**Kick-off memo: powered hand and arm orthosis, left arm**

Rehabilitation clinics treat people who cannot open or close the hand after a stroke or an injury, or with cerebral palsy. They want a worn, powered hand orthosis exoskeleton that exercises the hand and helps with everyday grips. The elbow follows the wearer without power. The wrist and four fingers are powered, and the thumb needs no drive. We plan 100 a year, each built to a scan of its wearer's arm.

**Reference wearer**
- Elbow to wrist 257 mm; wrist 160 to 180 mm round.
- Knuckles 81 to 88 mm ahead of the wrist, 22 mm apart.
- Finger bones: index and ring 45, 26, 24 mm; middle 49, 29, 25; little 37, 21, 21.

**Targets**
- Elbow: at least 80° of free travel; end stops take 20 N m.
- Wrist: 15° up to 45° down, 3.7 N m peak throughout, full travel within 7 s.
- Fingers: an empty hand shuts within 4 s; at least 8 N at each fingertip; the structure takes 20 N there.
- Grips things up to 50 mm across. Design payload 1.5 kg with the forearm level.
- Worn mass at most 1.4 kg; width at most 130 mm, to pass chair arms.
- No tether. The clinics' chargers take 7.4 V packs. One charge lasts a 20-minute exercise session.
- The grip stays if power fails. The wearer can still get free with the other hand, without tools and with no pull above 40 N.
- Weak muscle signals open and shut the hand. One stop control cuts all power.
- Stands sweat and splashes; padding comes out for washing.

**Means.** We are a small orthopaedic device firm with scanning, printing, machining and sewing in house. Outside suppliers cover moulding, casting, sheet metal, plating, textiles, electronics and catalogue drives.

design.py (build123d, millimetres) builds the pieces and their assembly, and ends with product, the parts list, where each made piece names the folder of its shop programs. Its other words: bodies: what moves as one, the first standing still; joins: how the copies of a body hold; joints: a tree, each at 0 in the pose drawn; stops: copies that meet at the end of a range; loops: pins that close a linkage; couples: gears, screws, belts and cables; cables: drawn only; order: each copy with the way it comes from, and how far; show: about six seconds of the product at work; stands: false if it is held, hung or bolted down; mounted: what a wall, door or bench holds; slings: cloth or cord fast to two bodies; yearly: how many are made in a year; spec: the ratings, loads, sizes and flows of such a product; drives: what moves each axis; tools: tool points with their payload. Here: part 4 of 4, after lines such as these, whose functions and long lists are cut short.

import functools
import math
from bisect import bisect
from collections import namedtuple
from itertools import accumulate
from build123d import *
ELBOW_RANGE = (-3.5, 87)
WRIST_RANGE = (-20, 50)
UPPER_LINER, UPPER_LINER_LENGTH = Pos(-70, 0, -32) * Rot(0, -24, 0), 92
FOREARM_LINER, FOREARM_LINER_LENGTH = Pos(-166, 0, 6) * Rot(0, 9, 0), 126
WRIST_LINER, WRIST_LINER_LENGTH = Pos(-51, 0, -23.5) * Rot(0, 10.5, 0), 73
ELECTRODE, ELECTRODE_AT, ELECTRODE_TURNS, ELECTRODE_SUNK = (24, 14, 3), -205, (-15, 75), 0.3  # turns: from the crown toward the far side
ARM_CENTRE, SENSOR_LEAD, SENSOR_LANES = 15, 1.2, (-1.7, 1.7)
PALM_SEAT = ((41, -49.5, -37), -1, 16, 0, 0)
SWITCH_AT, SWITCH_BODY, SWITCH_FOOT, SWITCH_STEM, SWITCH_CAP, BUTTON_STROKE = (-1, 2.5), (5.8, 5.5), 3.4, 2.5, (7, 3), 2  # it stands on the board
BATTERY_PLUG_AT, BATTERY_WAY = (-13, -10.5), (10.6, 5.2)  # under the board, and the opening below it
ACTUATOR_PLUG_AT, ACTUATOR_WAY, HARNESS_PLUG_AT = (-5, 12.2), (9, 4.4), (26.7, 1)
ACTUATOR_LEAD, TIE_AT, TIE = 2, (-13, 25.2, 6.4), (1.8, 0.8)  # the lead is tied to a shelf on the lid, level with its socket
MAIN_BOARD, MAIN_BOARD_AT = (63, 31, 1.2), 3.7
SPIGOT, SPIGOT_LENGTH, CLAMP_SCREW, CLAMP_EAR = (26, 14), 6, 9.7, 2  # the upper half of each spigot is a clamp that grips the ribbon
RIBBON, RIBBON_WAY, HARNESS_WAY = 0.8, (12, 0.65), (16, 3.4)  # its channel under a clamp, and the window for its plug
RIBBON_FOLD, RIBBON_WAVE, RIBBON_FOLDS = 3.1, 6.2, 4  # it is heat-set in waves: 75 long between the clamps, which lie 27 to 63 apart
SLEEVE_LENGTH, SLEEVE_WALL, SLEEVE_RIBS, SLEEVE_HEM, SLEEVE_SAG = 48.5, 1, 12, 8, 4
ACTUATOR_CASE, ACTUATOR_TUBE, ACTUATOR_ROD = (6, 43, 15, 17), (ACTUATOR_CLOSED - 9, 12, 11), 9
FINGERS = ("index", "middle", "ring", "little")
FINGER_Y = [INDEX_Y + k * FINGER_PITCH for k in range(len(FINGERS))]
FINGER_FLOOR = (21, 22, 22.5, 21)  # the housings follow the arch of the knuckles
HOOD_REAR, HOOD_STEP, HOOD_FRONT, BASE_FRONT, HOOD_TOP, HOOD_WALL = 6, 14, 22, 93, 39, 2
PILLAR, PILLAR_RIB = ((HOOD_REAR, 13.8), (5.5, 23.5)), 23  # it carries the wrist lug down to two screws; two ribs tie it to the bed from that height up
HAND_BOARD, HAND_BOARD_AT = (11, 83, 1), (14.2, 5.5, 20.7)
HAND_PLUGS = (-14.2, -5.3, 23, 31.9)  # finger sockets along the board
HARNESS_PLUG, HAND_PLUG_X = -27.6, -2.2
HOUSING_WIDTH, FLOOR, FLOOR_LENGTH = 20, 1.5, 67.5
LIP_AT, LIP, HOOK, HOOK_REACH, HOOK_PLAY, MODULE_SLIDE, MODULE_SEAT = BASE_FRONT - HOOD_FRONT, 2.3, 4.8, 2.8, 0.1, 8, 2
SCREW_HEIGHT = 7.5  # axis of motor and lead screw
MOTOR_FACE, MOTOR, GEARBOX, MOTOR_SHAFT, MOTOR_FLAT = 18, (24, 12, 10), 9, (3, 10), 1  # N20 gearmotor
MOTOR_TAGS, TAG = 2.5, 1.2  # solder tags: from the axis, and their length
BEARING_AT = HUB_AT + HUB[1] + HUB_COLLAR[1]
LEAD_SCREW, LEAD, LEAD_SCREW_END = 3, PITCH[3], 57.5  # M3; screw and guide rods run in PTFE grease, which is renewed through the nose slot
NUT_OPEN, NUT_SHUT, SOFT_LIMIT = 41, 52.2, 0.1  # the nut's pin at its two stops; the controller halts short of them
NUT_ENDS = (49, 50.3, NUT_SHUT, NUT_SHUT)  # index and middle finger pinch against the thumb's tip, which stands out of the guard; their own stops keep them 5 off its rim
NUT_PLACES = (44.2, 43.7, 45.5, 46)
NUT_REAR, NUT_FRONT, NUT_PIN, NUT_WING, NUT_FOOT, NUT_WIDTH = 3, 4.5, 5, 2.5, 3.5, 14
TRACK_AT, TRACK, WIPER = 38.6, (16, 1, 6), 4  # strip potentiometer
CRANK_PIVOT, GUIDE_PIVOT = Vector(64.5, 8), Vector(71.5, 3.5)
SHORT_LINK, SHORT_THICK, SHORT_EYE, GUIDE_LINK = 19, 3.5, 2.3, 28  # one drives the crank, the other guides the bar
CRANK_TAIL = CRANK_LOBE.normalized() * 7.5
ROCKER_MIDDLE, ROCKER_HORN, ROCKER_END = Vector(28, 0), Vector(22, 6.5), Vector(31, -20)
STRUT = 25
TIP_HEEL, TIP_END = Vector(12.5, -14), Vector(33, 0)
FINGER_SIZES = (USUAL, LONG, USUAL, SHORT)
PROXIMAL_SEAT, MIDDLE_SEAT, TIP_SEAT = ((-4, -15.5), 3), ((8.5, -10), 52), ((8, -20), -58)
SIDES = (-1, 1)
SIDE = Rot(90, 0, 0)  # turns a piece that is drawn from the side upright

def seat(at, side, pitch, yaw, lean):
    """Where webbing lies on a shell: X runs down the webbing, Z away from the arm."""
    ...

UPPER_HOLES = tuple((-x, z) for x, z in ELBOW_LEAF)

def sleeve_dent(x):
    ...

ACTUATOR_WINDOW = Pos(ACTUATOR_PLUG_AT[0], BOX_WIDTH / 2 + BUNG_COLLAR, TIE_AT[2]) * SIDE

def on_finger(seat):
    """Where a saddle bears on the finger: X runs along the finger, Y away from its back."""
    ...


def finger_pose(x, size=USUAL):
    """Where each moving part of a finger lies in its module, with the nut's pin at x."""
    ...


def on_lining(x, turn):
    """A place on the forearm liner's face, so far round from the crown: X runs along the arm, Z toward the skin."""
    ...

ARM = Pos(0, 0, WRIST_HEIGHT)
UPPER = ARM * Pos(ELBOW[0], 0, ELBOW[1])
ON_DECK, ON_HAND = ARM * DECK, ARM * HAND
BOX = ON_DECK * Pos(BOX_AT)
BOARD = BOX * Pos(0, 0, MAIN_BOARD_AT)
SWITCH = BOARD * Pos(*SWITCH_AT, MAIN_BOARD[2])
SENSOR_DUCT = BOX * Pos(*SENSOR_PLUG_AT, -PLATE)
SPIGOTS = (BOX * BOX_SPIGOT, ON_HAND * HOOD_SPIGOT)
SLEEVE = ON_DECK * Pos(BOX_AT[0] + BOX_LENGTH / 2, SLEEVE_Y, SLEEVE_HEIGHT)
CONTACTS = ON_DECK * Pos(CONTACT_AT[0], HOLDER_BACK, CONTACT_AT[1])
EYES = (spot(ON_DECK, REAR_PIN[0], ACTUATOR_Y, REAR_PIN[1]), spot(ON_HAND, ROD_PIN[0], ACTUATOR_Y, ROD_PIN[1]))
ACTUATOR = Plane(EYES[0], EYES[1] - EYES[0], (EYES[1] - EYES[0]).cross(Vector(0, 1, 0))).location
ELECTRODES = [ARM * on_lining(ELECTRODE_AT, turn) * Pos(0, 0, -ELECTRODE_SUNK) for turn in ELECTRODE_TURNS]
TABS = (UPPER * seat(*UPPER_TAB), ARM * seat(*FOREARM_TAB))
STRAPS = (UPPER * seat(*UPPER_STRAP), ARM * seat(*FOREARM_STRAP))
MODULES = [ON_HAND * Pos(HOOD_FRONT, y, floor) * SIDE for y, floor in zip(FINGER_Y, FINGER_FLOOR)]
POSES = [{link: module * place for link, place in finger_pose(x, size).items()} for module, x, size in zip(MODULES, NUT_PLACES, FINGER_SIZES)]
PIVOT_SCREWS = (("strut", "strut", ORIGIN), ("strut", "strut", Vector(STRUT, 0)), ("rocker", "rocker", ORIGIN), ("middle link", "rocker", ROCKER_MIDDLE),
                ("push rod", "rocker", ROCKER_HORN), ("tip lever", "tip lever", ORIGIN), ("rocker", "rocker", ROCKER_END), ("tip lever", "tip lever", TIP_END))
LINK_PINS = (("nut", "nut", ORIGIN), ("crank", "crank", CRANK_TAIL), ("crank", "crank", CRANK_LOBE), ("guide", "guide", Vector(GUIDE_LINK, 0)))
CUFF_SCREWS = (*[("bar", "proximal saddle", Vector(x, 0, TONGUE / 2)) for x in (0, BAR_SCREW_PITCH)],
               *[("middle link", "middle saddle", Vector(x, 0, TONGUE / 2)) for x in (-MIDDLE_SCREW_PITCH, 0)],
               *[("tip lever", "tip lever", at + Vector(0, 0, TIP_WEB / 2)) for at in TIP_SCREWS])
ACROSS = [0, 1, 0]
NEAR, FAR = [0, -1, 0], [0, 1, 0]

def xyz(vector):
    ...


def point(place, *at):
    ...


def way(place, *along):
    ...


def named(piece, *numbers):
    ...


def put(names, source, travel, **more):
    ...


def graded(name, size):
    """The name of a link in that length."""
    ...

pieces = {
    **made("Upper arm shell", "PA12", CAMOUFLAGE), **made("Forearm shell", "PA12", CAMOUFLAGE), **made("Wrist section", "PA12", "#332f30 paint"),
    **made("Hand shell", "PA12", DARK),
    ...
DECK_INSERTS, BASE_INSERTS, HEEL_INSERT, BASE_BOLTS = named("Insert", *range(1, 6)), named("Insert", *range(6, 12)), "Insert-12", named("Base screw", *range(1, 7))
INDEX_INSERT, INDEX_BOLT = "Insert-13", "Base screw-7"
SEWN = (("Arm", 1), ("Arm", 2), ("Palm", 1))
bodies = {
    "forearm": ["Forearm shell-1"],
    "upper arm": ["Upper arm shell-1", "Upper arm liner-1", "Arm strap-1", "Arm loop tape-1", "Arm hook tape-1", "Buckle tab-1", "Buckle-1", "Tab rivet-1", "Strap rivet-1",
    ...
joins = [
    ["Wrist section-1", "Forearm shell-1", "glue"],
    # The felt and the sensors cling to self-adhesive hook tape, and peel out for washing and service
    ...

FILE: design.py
joints = [
    # The wearer moves the elbow, against 0.5 N m of friction from the disc springs: three times what the upper shell asks while it is put on
    {"name": "elbow", "type": "hinge", "on": "forearm", "moves": "upper arm", "at": point(UPPER), "axis": NEAR, "range": list(ELBOW_RANGE), "holds_by": ["Disc springs-1", "Upper arm leaf-1"]},
    {"name": "wrist", "type": "hinge", "on": "forearm", "moves": "hand", "at": point(ARM), "axis": ACROSS, "range": list(WRIST_RANGE)},
    {"name": "actuator swing", "type": "hinge", "on": "forearm", "moves": "actuator", "at": xyz(EYES[0]), "axis": ACROSS},
    {"name": "actuator stroke", "type": "slide", "on": "actuator", "moves": "actuator rod", "at": point(ACTUATOR, ACTUATOR_TUBE[0], 0, 0), "axis": way(ACTUATOR, 1, 0, 0)},
    {"name": "stop button", "type": "slide", "on": "forearm", "moves": "stop button", "at": point(SWITCH), "axis": way(SWITCH, 0, 0, -1), "range": [0, BUTTON_STROKE],
     "holds_by": ["Stop switch-1", "Stop button-1"]},
]
loops = [{"between": ["actuator rod", "hand"], "at": xyz(EYES[1]), "axis": ACROSS}]
couples, tools, finger_groups = [], [], []
# Wrist: the actuator is rated at the 100 N that it holds, and the controller stops it at 125 N. Its lever falls from 45 to 30, which the ratings are for.
# The range takes 49 of its 50 of stroke; the clevis is screwed in or out to centre that between its limit switches
drives = [{"joint": "wrist", "by": ["Actuator case-1", "Actuator rod-1"], "rated": 2.9, "peak": 3.7, "speed": 11}]

# Each link of a finger: its pieces, and the link that it hangs on
LINKS = {
    "nut": (("Drive nut", "Potentiometer wiper"), None), "drive link": (("Short link",), "nut"), "crank": (("Crank", "Finger pin", "Pull tab", "Pin keeper"), None), "guide": (("Guide link",), None),
    "bar": (("Proximal bar", "Proximal saddle", "Saddle tape", "Saddle pad", "Proximal cuff"), "crank"), "push rod": (("Push rod",), "crank"), "rocker": (("Rocker",), "bar"), "strut": (("Strut",), "bar"),
    "middle link": (("Middle link", "Middle saddle", "Middle cuff"), "rocker"), "tip rod": (("Tip rod",), "rocker"), "tip lever": (("Tip lever", "Tip cradle", "Tip cuff"), "middle link"),
}
FLOORS = ("Index housing floor-1", "Middle housing floor-1", *named("Housing floor", 1, 2))
GRADED = ("Proximal bar", "Push rod", "Middle link", "Tip rod")
CUFFS = (("Proximal cuff", "Proximal saddle"), ("Middle cuff", "Middle saddle"), ("Tip cuff", "Tip cradle"))
# The pivots that close the loops: two links, and the place on the first
CLOSERS = (("crank", "drive link", CRANK_TAIL), ("guide", "bar", Vector(GUIDE_LINK, 0)), ("rocker", "push rod", ROCKER_HORN),
           ("strut", "middle link", Vector(STRUT, 0)), ("tip lever", "tip rod", TIP_END))
stops = [{"joint": "elbow", "at": end, "between": ["Upper arm shell-1", "Forearm shell-1"]} for end in ELBOW_RANGE]

for k, (finger, module, pose, x, shut, size, floor) in enumerate(zip(FINGERS, MODULES, POSES, NUT_PLACES, NUT_ENDS, FINGER_SIZES, FLOORS)):
    def own(*names):
        return [f"{graded(name, size)}-{sum(other is size for other in FINGER_SIZES[:k + 1])}" if name in GRADED else f"{name}-{k + 1}" for name in names]

    def several(piece, table):
        return named(piece, *range(k * len(table) + 1, (k + 1) * len(table) + 1))

    pivots, pins, screws = several("Pivot screw", PIVOT_SCREWS), several("Link pin", LINK_PINS), several("Cuff screw", CUFF_SCREWS)
    housing_pins, rods = several("Housing pin", (CRANK_PIVOT, GUIDE_PIVOT)), several("Guide rod", SIDES)
    carried = list(zip([*pivots, *pins, *screws], (row[0] for row in (*PIVOT_SCREWS, *LINK_PINS, *CUFF_SCREWS))))
    ahead, behind, above = way(module, 1, 0, 0), way(module, -1, 0, 0), way(module, 0, 1, 0)
    stroke = [round(end - x, 2) for end in (NUT_OPEN, shut)]
    bodies["hand"] += [floor, *own("Finger housing", "Gearmotor", "Bearing outer ring", "Potentiometer", "Module screw", "Floor screw"), *housing_pins, *rods]
    bodies[f"{finger} screw"] = own("Lead screw", "Gearmotor shaft", "Set screw", "Bearing inner ring", "Lock nut")
    joints.append({"name": f"{finger} screw", "type": "hinge", "on": "hand", "moves": f"{finger} screw", "at": point(module, BEARING_AT, SCREW_HEIGHT), "axis": behind})
    for link, (parts, parent) in LINKS.items():
        bodies[f"{finger} {link}"] = own(*parts) + [name for name, holder in carried if holder == link]
        joints.append({"name": f"{finger} {link}", "type": "hinge", "on": f"{finger} {parent}" if parent else "hand", "moves": f"{finger} {link}", "at": point(pose[link]), "axis": ACROSS})
        if link == "nut":
            joints[-1].update(type="slide", at=point(pose[link], 0, -NUT_PIN), axis=ahead, range=stroke)
        if link == "crank":
            joints[-1]["range"] = [round(finger_pose(x, size)[link].orientation.Z - finger_pose(end, size)[link].orientation.Z, 1) for end in (NUT_OPEN, shut)]
    stops += [{"joint": f"{finger} nut", "at": end, "between": [*own("Drive nut"), floor]} for end in stroke]
    loops += [{"between": [f"{finger} {link}", f"{finger} {other}"], "at": point(pose[link], at), "axis": ACROSS} for link, other, at in CLOSERS]
    couples.append({"follows": f"{finger} screw", "drive": f"{finger} nut", "ratio": 360 / LEAD, "between": own("Lead screw", "Drive nut")})
    # The motor gives 27 N mm rated and 36 N mm at the current limit; screw and guides pass on 21%. The stroke takes 3.3 s.
    # At the fingertip the peak gives 9 N open, 17 N halfway and 14 N shut. A first phalanx that is blocked gets 64 N at most (the little finger's 95), and the guide link's pin 200 N
    drives.append({"joint": f"{finger} nut", "by": own("Gearmotor", "Gearmotor shaft"), "rated": 71, "peak": 95, "speed": 3.4})
    tools.append({"on": f"Tip cradle-{k + 1}", "at": point(pose["tip lever"] * on_finger(TIP_SEAT)), "payload_kg": 1.5 / len(FINGERS)})
    joins += [[*own("Saddle tape", "Proximal saddle"), "glue"], [*own("Saddle pad", "Saddle tape"), "glue"], [*own("Pull tab", "Finger pin"), "glue"], [*own("Pin keeper", "Finger pin"), "snap"],
              [*own("Potentiometer"), floor, "glue"], [*own("Potentiometer wiper", "Drive nut"), "glue"], *[[*own(*pair), "glue"] for pair in CUFFS],
              *[[pin, *own("Finger housing"), "press"] for pin in housing_pins], *[[pin, own(*LINKS[link][0])[0], "press"] for pin, (link, _, _) in zip(pins, LINK_PINS)]]

    def link_step(piece, link, *source):
        return put(own(piece), way(pose[link], *source), 24)

    finger_groups += [
        {"group": f"{finger} drive", "steps": [
            {"put": own("Lead screw")}, put(own("Bearing inner ring", "Bearing outer ring"), ahead, 32), put(own("Lock nut"), ahead, 28), put(own("Drive nut"), ahead, 24),
            put(own("Gearmotor", "Gearmotor shaft"), behind, 12), put(own("Set screw"), above, 5)]},
        {"group": f"{finger} pull pin", "steps": [{"put": own("Finger pin")}, put(own("Pull tab"), NEAR, 14)]},
        {"group": finger, "steps": [
            {"put": [floor]}, put(own("Potentiometer", "Potentiometer wiper"), above, 10), put(f"@{finger} drive", above, 14), put(rods, ahead, 26),
            put(own("Short link"), above, 8), put(pins[0], NEAR, 12), link_step("Crank", "crank", 1, 0), put(pins[1], NEAR, 12),
            link_step("Proximal bar", "bar", 1, 0), put(pins[2], NEAR, 12), link_step("Guide link", "guide", -2, -1), put(pins[3], NEAR, 12),
            {"put": own("Finger housing"), "path": [[17 * v for v in above], [80 * v for v in behind]]}, put(housing_pins, FAR, 20), put(own("Floor screw"), way(module, 0, -1, 0), 8),
            link_step("Strut", "strut", 1, 0), put(pivots[0], NEAR, 12), link_step("Middle link", "middle link", 0, 1), put(pivots[1], NEAR, 12),
            link_step("Rocker", "rocker", 1, 1), put(pivots[2:4], NEAR, 12), link_step("Push rod", "push rod", -1, 1), put(pivots[4], NEAR, 12),
            put(f"@{finger} pull pin", FAR, 14), put(own("Pin keeper"), NEAR, 3),
            link_step("Tip lever", "tip lever", 1, 1), put(pivots[5], NEAR, 12), link_step("Tip rod", "tip rod", 0, 1), put(pivots[6:], NEAR, 12),
            put(own(*(saddle for _, saddle in CUFFS)), NEAR, 22), put(screws, NEAR, 8), *[put(own(layer), way(pose["proximal saddle"] * on_finger(PROXIMAL_SEAT), 0, -1, 0), 5) for layer in ("Saddle tape", "Saddle pad")],
            {"put": own(*(cuff for cuff, _ in CUFFS)), "in_place": "threaded"}]},
    ]

DECK_UP, HAND_UP, HAND_DOWN, HAND_AHEAD = way(ON_DECK, 0, 0, 1), way(ON_HAND, 0, 0, 1), way(ON_HAND, 0, 0, -1), way(ON_HAND, 1, 0, 0)
DECK_DOWN, OUT = way(ON_DECK, 0, 0, -1), (NEAR, FAR)


def strap_steps(n):
    """A shell's buckle tab and strap, riveted on."""
    tab, strap = way(TABS[n - 1], 0, 0, 1), way(STRAPS[n - 1], 0, 0, 1)
    return [put(f"@buckle {n}", tab, 10), put(f"Tab rivet-{n}", tab, 10), put(f"@Arm strap {n}", way(STRAPS[n - 1], 1, 0, 0), 60), put(f"Strap rivet-{n}", strap, 10)]


order = [
    *finger_groups,
    *[{"group": f"{strap} strap {n}", "steps": [{"put": [f"{strap} strap-{n}"]}, {"put": [f"{strap} {kind} tape-{n}" for kind in ("loop", "hook")], "in_place": "wound"}]} for strap, n in SEWN],
    *[{"group": f"buckle {n}", "steps": [{"put": [f"Buckle-{n}"]}, {"put": [f"Buckle tab-{n}"], "in_place": "wound"}]} for n in (1, 2)],
    *[{"group": f"elbow hinge {n}", "steps": [{"put": [f"Upper arm leaf-{n}"]}, put(f"Elbow bush-{n}", OUT[n - 1], 5), put(f"Forearm leaf-{n}", OUT[n - 1], 5),
                                                put(f"Disc springs-{n}", OUT[2 - n], 3), put(f"Elbow pivot-{n}", OUT[2 - n], 8)]} for n in (1, 2)],
    {"group": "base", "steps": [{"put": ["Drive base-1"]}, put(BASE_INSERTS, HAND_DOWN, 8), put("Hand board-1", HAND_DOWN, 8), put(named("Board screw", 3, 4), HAND_DOWN, 10)]},
    {"group": "hand", "steps": [
        {"put": ["Hand shell-1"]}, put("Wrist bush-1", FAR, 8), put("Wrist bush-2", NEAR, 8), put(INDEX_INSERT, HAND_UP, 6),
        put("@base", HAND_UP, 10), put(BASE_BOLTS, HAND_DOWN, 12), put(INDEX_BOLT, HAND_UP, 12),
        *[{"put": [f"@{finger}" for finger in pair], "path": [[MODULE_SLIDE * v for v in HAND_AHEAD], [100 * v for v in HAND_UP]]} for pair in (FINGERS[::2], FINGERS[1::2])],
        put(named("Module screw", 1, 2, 3, 4), HAND_DOWN, 18),
        # The four fingers and the ribbon are plugged in from above; the cover slides on along the ribbon
        {"put": ["Hood cover-1"], "path": [[1.5 * v for v in HAND_UP], [-20 * v for v in HAND_AHEAD]]}, put(named("Cover screw", 1, 2), HAND_UP, 10),
        put("Ribbon clamp-2", HAND_UP, 10), put(named("Clamp screw", 3, 4), HAND_UP, 10),
        {"put": ["Hand liner-1"], "path": [[12 * v for v in HAND_DOWN], [-100 * v for v in HAND_AHEAD]]}, {"put": ["@Palm strap 1"], "in_place": "threaded"}, put("Palm rivet-1", way(ON_HAND * seat(*PALM_SEAT), 0, 0, 1), 10)]},
    {"group": "upper arm", "steps": [{"put": ["Upper arm shell-1"]}, *strap_steps(1), put("Upper arm liner-1", way(UPPER_LINER, -1, 0, 0), 110)]},
    {"group": "holder", "steps": [{"put": ["Battery holder-1"]}, put("Battery contact-1", FAR, 5)]},
    {"group": "lid", "steps": [{"put": ["Box lid-1"]}, put(["Button skin-1", "Light pipe-1"], DECK_UP, 12), put("Vent membrane-1", DECK_DOWN, 16)]},
    {"group": "board", "steps": [{"put": ["Main board-1"]}, put(["Stop switch-1", "Stop button-1"], DECK_UP, 10)]},
    {"group": "bracket", "steps": [{"put": ["Actuator bracket-1"]}, put(HEEL_INSERT, DECK_DOWN, 6)]},
    {"put": ["Forearm shell-1"]}, put("Wrist section-1", way(ON_DECK, 1, 0, 0), 25), put(DECK_INSERTS[:-1], DECK_UP, 6), put(DECK_INSERTS[-1], NEAR, 6),
    put("@bracket", DECK_UP, 10), put(named("Deck screw", 3, 4), DECK_UP, 10), put("Heel screw-1", DECK_DOWN, 18),
    put("Wrist leaf-1", FAR, 6), put("Wrist leaf-2", NEAR, 6), put(named("Wrist screw", 1, 2), NEAR, 8), put(named("Wrist screw", 3, 4), FAR, 8),
    *strap_steps(2), put("Forearm liner-1", way(FOREARM_LINER, -1, 0, 0), 200),
    put("@elbow hinge 1", FAR, 8), put("@elbow hinge 2", NEAR, 8), put(named("Forearm screw", 1, 2), NEAR, 8), put(named("Forearm screw", 3, 4), FAR, 8),
    put("@upper arm", way(UPPER * SIDE, *UPPER_HOLES[2]), 45), put(named("Upper arm screw", 1, 2), NEAR, 10), put(named("Upper arm screw", 3, 4), FAR, 10),
    put("@holder", NEAR, 45), put("Holder screw-1", NEAR, 28), put("Lid gasket-1", DECK_UP, 5), put("Control box-1", DECK_UP, 10), put(named("Deck screw", 1, 2), DECK_UP, 12),
    # The battery's and the sensors' leads are drawn up through the tray and plugged in with the board in hand; they are drawn back as it goes down
    put("Socket seal-1", DECK_UP, 10), put("@board", DECK_UP, 10), put(named("Board screw", 1, 2), DECK_UP, 8), put("Sensor bung-1", DECK_DOWN, 12),
    put("Wrist liner-1", way(WRIST_LINER, 0, 0, -1), 70), *[put(f"Electrode-{n}", way(place, 0, 0, 1), 10) for n, place in enumerate(ELECTRODES, 1)],
    put("@hand", way(ON_DECK, 1, 0, 0), 25), put("Wrist pivot-1", NEAR, 12), put("Wrist pivot-2", FAR, 12), put("Wrist gusset-1", [0, 0, -1], 30),
    # The ribbon goes through the gathered sleeve, is plugged into the open box from above, and clamped
    put("Ribbon clamp-1", DECK_UP, 10), put(named("Clamp screw", 1, 2), DECK_UP, 10), put("@lid", DECK_UP, 20), put("Lid screw-1", NEAR, 10), put("Lid screw-2", FAR, 10),
    {"put": ["Wrist sleeve-1"], "in_place": "threaded"},
    put(["Actuator case-1", "Actuator tube-1", "Actuator cap-1", "Actuator rod-1", "Actuator clevis-1"], way(ACTUATOR, 1, 0, 0), 14, turn={"at": xyz(EYES[0]), "axis": NEAR, "angle": 8}),
    put("Actuator pin-1", NEAR, 24), put("Actuator bung-1", FAR, 4), {"put": ["Cable tie-1"], "in_place": "tied"},
    put("Release pin-1", FAR, 24), put("Pin clip-1", [0, 0, 1], 8), put("Battery-1", NEAR, 22),
    *[put([f"Elbow cushion-{n}", f"Wrist cushion-{n}"], OUT[2 - n], 10) for n in (1, 2)],
]


def via(body, place, at, along):
    return [body, point(place, *at), way(place, *along)]


def cable(d, finish, *through):
    return {"d": d, "finish": finish, "through": list(through)}


# Rails
#   7.4 V, 4 A    battery -> sprung contacts -> J1 -> 5 A fuse -> transistor Q1, which conducts only while the stop switch is latched in; it cuts the drives and all else
#   6 V, 5 A      step-down converter U5, for the five bridges (2.8 A with every motor at its limit); below 6.5 V it follows the pack down
#   3.3 V, 0.5 A  regulator U6, for the controller with its radio and the two muscle sensors
#   2.5 V, 2 mA   regulator U7, for the five potentiometers: their whole travel lies within the 3.1 V that the controller reads
# Loads and inputs
#   wrist motor, 0.74 A limit         bridge U4, J3, five-core actuator cable (its limit switches lie in the motor's circuit)
#   wrist potentiometer               controller's analogue input, J3, the same cable
#   four finger motors, 0.51 A limit  bridges U2 and U3, J4, 14-core ribbon in the sleeve, hand board, two leads each
#   four strip potentiometers         controller's analogue inputs, the same ribbon, hand board, a flat three-core tail each
#   two muscle sensors                controller's analogue inputs, J6 under the board, a three-core lead each; flexors shut the hand, extensors open it
#   stop switch                       SW1 on the board; it carries only the current of Q1's gate resistor
# The pack is charged off the arm; its third blade is the thermistor's, which only the charger reads. A phone sets grips, limits and exercises by radio
# The screws lock themselves, so there are no brakes, and a stop drops nothing. The controller opens the hand before the pack runs flat.
# Without power the wearer gets free with the other hand and no tool: 15 N on a finger's tab draws its pin and lets its two outer joints swing open,
# the ring draws the wrist's pin, and the cuffs' tabs peel open.
# Both boards are varnished, and the battery's socket is packed with contact grease.
# The ribbon is a high-flex silicone one with a plug at each end; it is clamped in both spigots, and is drawn by its thickness
X, Y, Z = Vector(1, 0, 0), Vector(0, 1, 0), Vector(0, 0, 1)
PLUG_X, PLUG_TOP = HAND_BOARD_AT[0] + HAND_PLUG_X, HAND_BOARD_AT[2] + HAND_BOARD[2] + 4
folds = []
for k in range(2 * RIBBON_FOLDS + 1):
    x = SLEEVE_LENGTH / 2 + (k - RIBBON_FOLDS) * RIBBON_FOLD
    z = (RIBBON_WAVE - 0.4 * sleeve_dent(x)) * math.cos(k * math.pi / 2) - sleeve_dent(x) / 2
    folds.append(via("forearm" if k <= RIBBON_FOLDS else "hand", SLEEVE, (x, -0.5, z), (X, -Z, X, Z)[k % 4]))
CLAMPED = [(x, 0, -RIBBON_WAY[1] / 2) for x in (-HOOD_WALL, SPIGOT_LENGTH + 0.5)]
BATTERY_LOOP = (-58, -37.5, 9)  # 60 of spare lead lies behind the holder, and turns here
SENSOR_RUNS = (((-150, -20), (-125, -24), (-102, -27)), ((-175, 62), (-155, 38), (-135, 10), (-118, -12), (-102, -22)))  # x and turn of the leads, which lie on the felt
cables = [
    *[cable(1.4, "black rubber", via("forearm", CONTACTS, (2 * side, 1, -side), (1, 1, 0)), via("forearm", CONTACTS, (10, 3.2, 2 - side), X),
            *[via("forearm", ON_DECK * Pos(BATTERY_LOOP), tuple(at * (4.5 + side * 0.8)), along) for at, along in ((-Z, X), (X, Z), (Z, -X))],
            via("forearm", BOARD, (BATTERY_PLUG_AT[0] + 7, BATTERY_PLUG_AT[1], side * 0.8 - 14), -X),
            via("forearm", BOARD, (BATTERY_PLUG_AT[0] + 2 * side, BATTERY_PLUG_AT[1], -5.7), Z)) for side in SIDES],
    *[cable(SENSOR_LEAD, "black rubber", via("forearm", place, (ELECTRODE[0] / 2, 0, ELECTRODE[2] / 2), X),
            *[via("forearm", ARM * on_lining(*at), (0, 0, SENSOR_LEAD), X) for at in run],
            via("forearm", SENSOR_DUCT, (lane, 0, -8), Z), via("forearm", SENSOR_DUCT, (lane, 0, 1), Z)) for place, run, lane in zip(ELECTRODES, SENSOR_RUNS, SENSOR_LANES)],
    cable(ACTUATOR_LEAD, "black rubber", via("actuator", ACTUATOR, (ACTUATOR_CASE[0] + 4, -ACTUATOR_CASE[2] / 2, -4), -Y),
          *[via("forearm", BOX * Pos(TIE_AT), (x, 0, 0), X) for x in (-2.5, 1.5)],
          via("forearm", BOX * ACTUATOR_WINDOW, (0, 0, 0), Z), via("forearm", BOX, (ACTUATOR_PLUG_AT[0], ACTUATOR_PLUG_AT[1] + 2.6, TIE_AT[2]), -Y)),
    cable(RIBBON, "grey rubber", via("forearm", BOARD, (*HARNESS_PLUG_AT, MAIN_BOARD[2] + 4), Z), via("forearm", SPIGOTS[0], (-5.2, 0, 5), X), via("forearm", SPIGOTS[0], (-3.2, 0, 2), -Z),
          *[via("forearm", SPIGOTS[0], at, X) for at in CLAMPED], *folds, *[via("hand", SPIGOTS[1], at, -X) for at in CLAMPED[::-1]],
          via("hand", ON_HAND, (PLUG_X, HAND_BOARD_AT[1] + HARNESS_PLUG, PLUG_TOP), -Z)),
]
for module, y, floor, plug in zip(MODULES, FINGER_Y, FINGER_FLOOR, HAND_PLUGS):
    plug_y, tail = HAND_BOARD_AT[1] + plug, HOOD_FRONT + MOTOR_FACE - MOTOR[0] - TAG
    toward, behind_pillar = math.copysign(1, y - plug_y), PILLAR[1][0] < y < PILLAR[1][1]

    def bow(pin):
        """Up from the plug, and over toward the motor."""
        return [via("hand", ON_HAND, (PLUG_X, pin, PLUG_TOP), Z), via("hand", ON_HAND, (tail - 0.4, pin + 1.5 * toward, PLUG_TOP + 7), toward * Y)]

    for side, finish in zip(SIDES, ("black rubber", "red rubber")):
        z = floor + SCREW_HEIGHT + side * MOTOR_TAGS
        end = via("hand", ON_HAND, (tail + 0.4, y + 0.75, z), -Y) if behind_pillar else via("hand", ON_HAND, (tail - 0.3, y, z), -Z)
        cables.append(cable(0.6, finish, *bow(plug_y - 1.5 + side / 2), end))
    cables.append(cable(0.3, "#c08a3e plastic", *bow(plug_y + 1), via("hand", ON_HAND, (tail - 0.6, y + 1.5, floor + FLOOR + 2), -Z), via("hand", module, (MOTOR_FACE - MOTOR[0], FLOOR - 0.3, 0), X),
                        via("hand", module, (TRACK_AT - 3, FLOOR - 0.3, 0), X), via("hand", module, (TRACK_AT, FLOOR + 0.3, 0), X)))


def grip(*shares):
    """The four drives, each at a share of its way from open (0) to shut (1); the controller halts them short of their stops."""
    opened = NUT_OPEN + SOFT_LIMIT
    return {f"{finger} nut": round(opened + share * (end - SOFT_LIMIT - opened) - x, 2) for finger, x, end, share in zip(FINGERS, NUT_PLACES, NUT_ENDS, shares)}


product = {
    "name": "Powered arm and hand orthosis",
    "yearly": 100,
    "pieces": pieces,
    "bodies": bodies,
    "joins": joins,
    "joints": joints,
    "loops": loops,
    "couples": couples,
    "stops": stops,
    "slings": [[name, "forearm", "hand"] for name in ("Wrist sleeve-1", "Wrist gusset-1")],  # they are elastic and never stop the wrist: the actuator's ends do
    "drives": drives,
    "tools": tools,
    "cables": cables,
    "order": order,
    "show": [
        {"move": {**grip(0, 0, 0, 0), "wrist": -15}, "seconds": 1.5},
        {"move": {**grip(1, 1, 1, 1), "wrist": 5, "elbow": 20}, "seconds": 2.5},  # index and middle finger pinch against the thumb
        {"move": {"wrist": 21, "elbow": 50}, "seconds": 1.5},
        {"move": {**grip(0.2, 0.3, 0.4, 0.5), "wrist": 5, "elbow": 0}, "seconds": 1.5},
    ],
    "stands": False,
    "mounted": ["Forearm shell-1"],  # it is strapped to the wearer's forearm, not bolted
    "spec": {
        "grams": 1050,
        "volts": 7.4,
        "loads": [{"joint": "wrist", "newton_metres": drives[0]["peak"]},
                  *[{"on": name, "newtons": 150, "way": way(ACTUATOR, side, 0, 0), "at": xyz(eye)} for name, eye in zip(("Actuator bracket-1", "Drive base-1"), EYES) for side in SIDES],
                  {"on": "Tip cradle-1", "newtons": 20, "way": way(POSES[0]["tip lever"] * on_finger(TIP_SEAT), 0, 1, 0), "at": tools[0]["at"]}],
    },
}
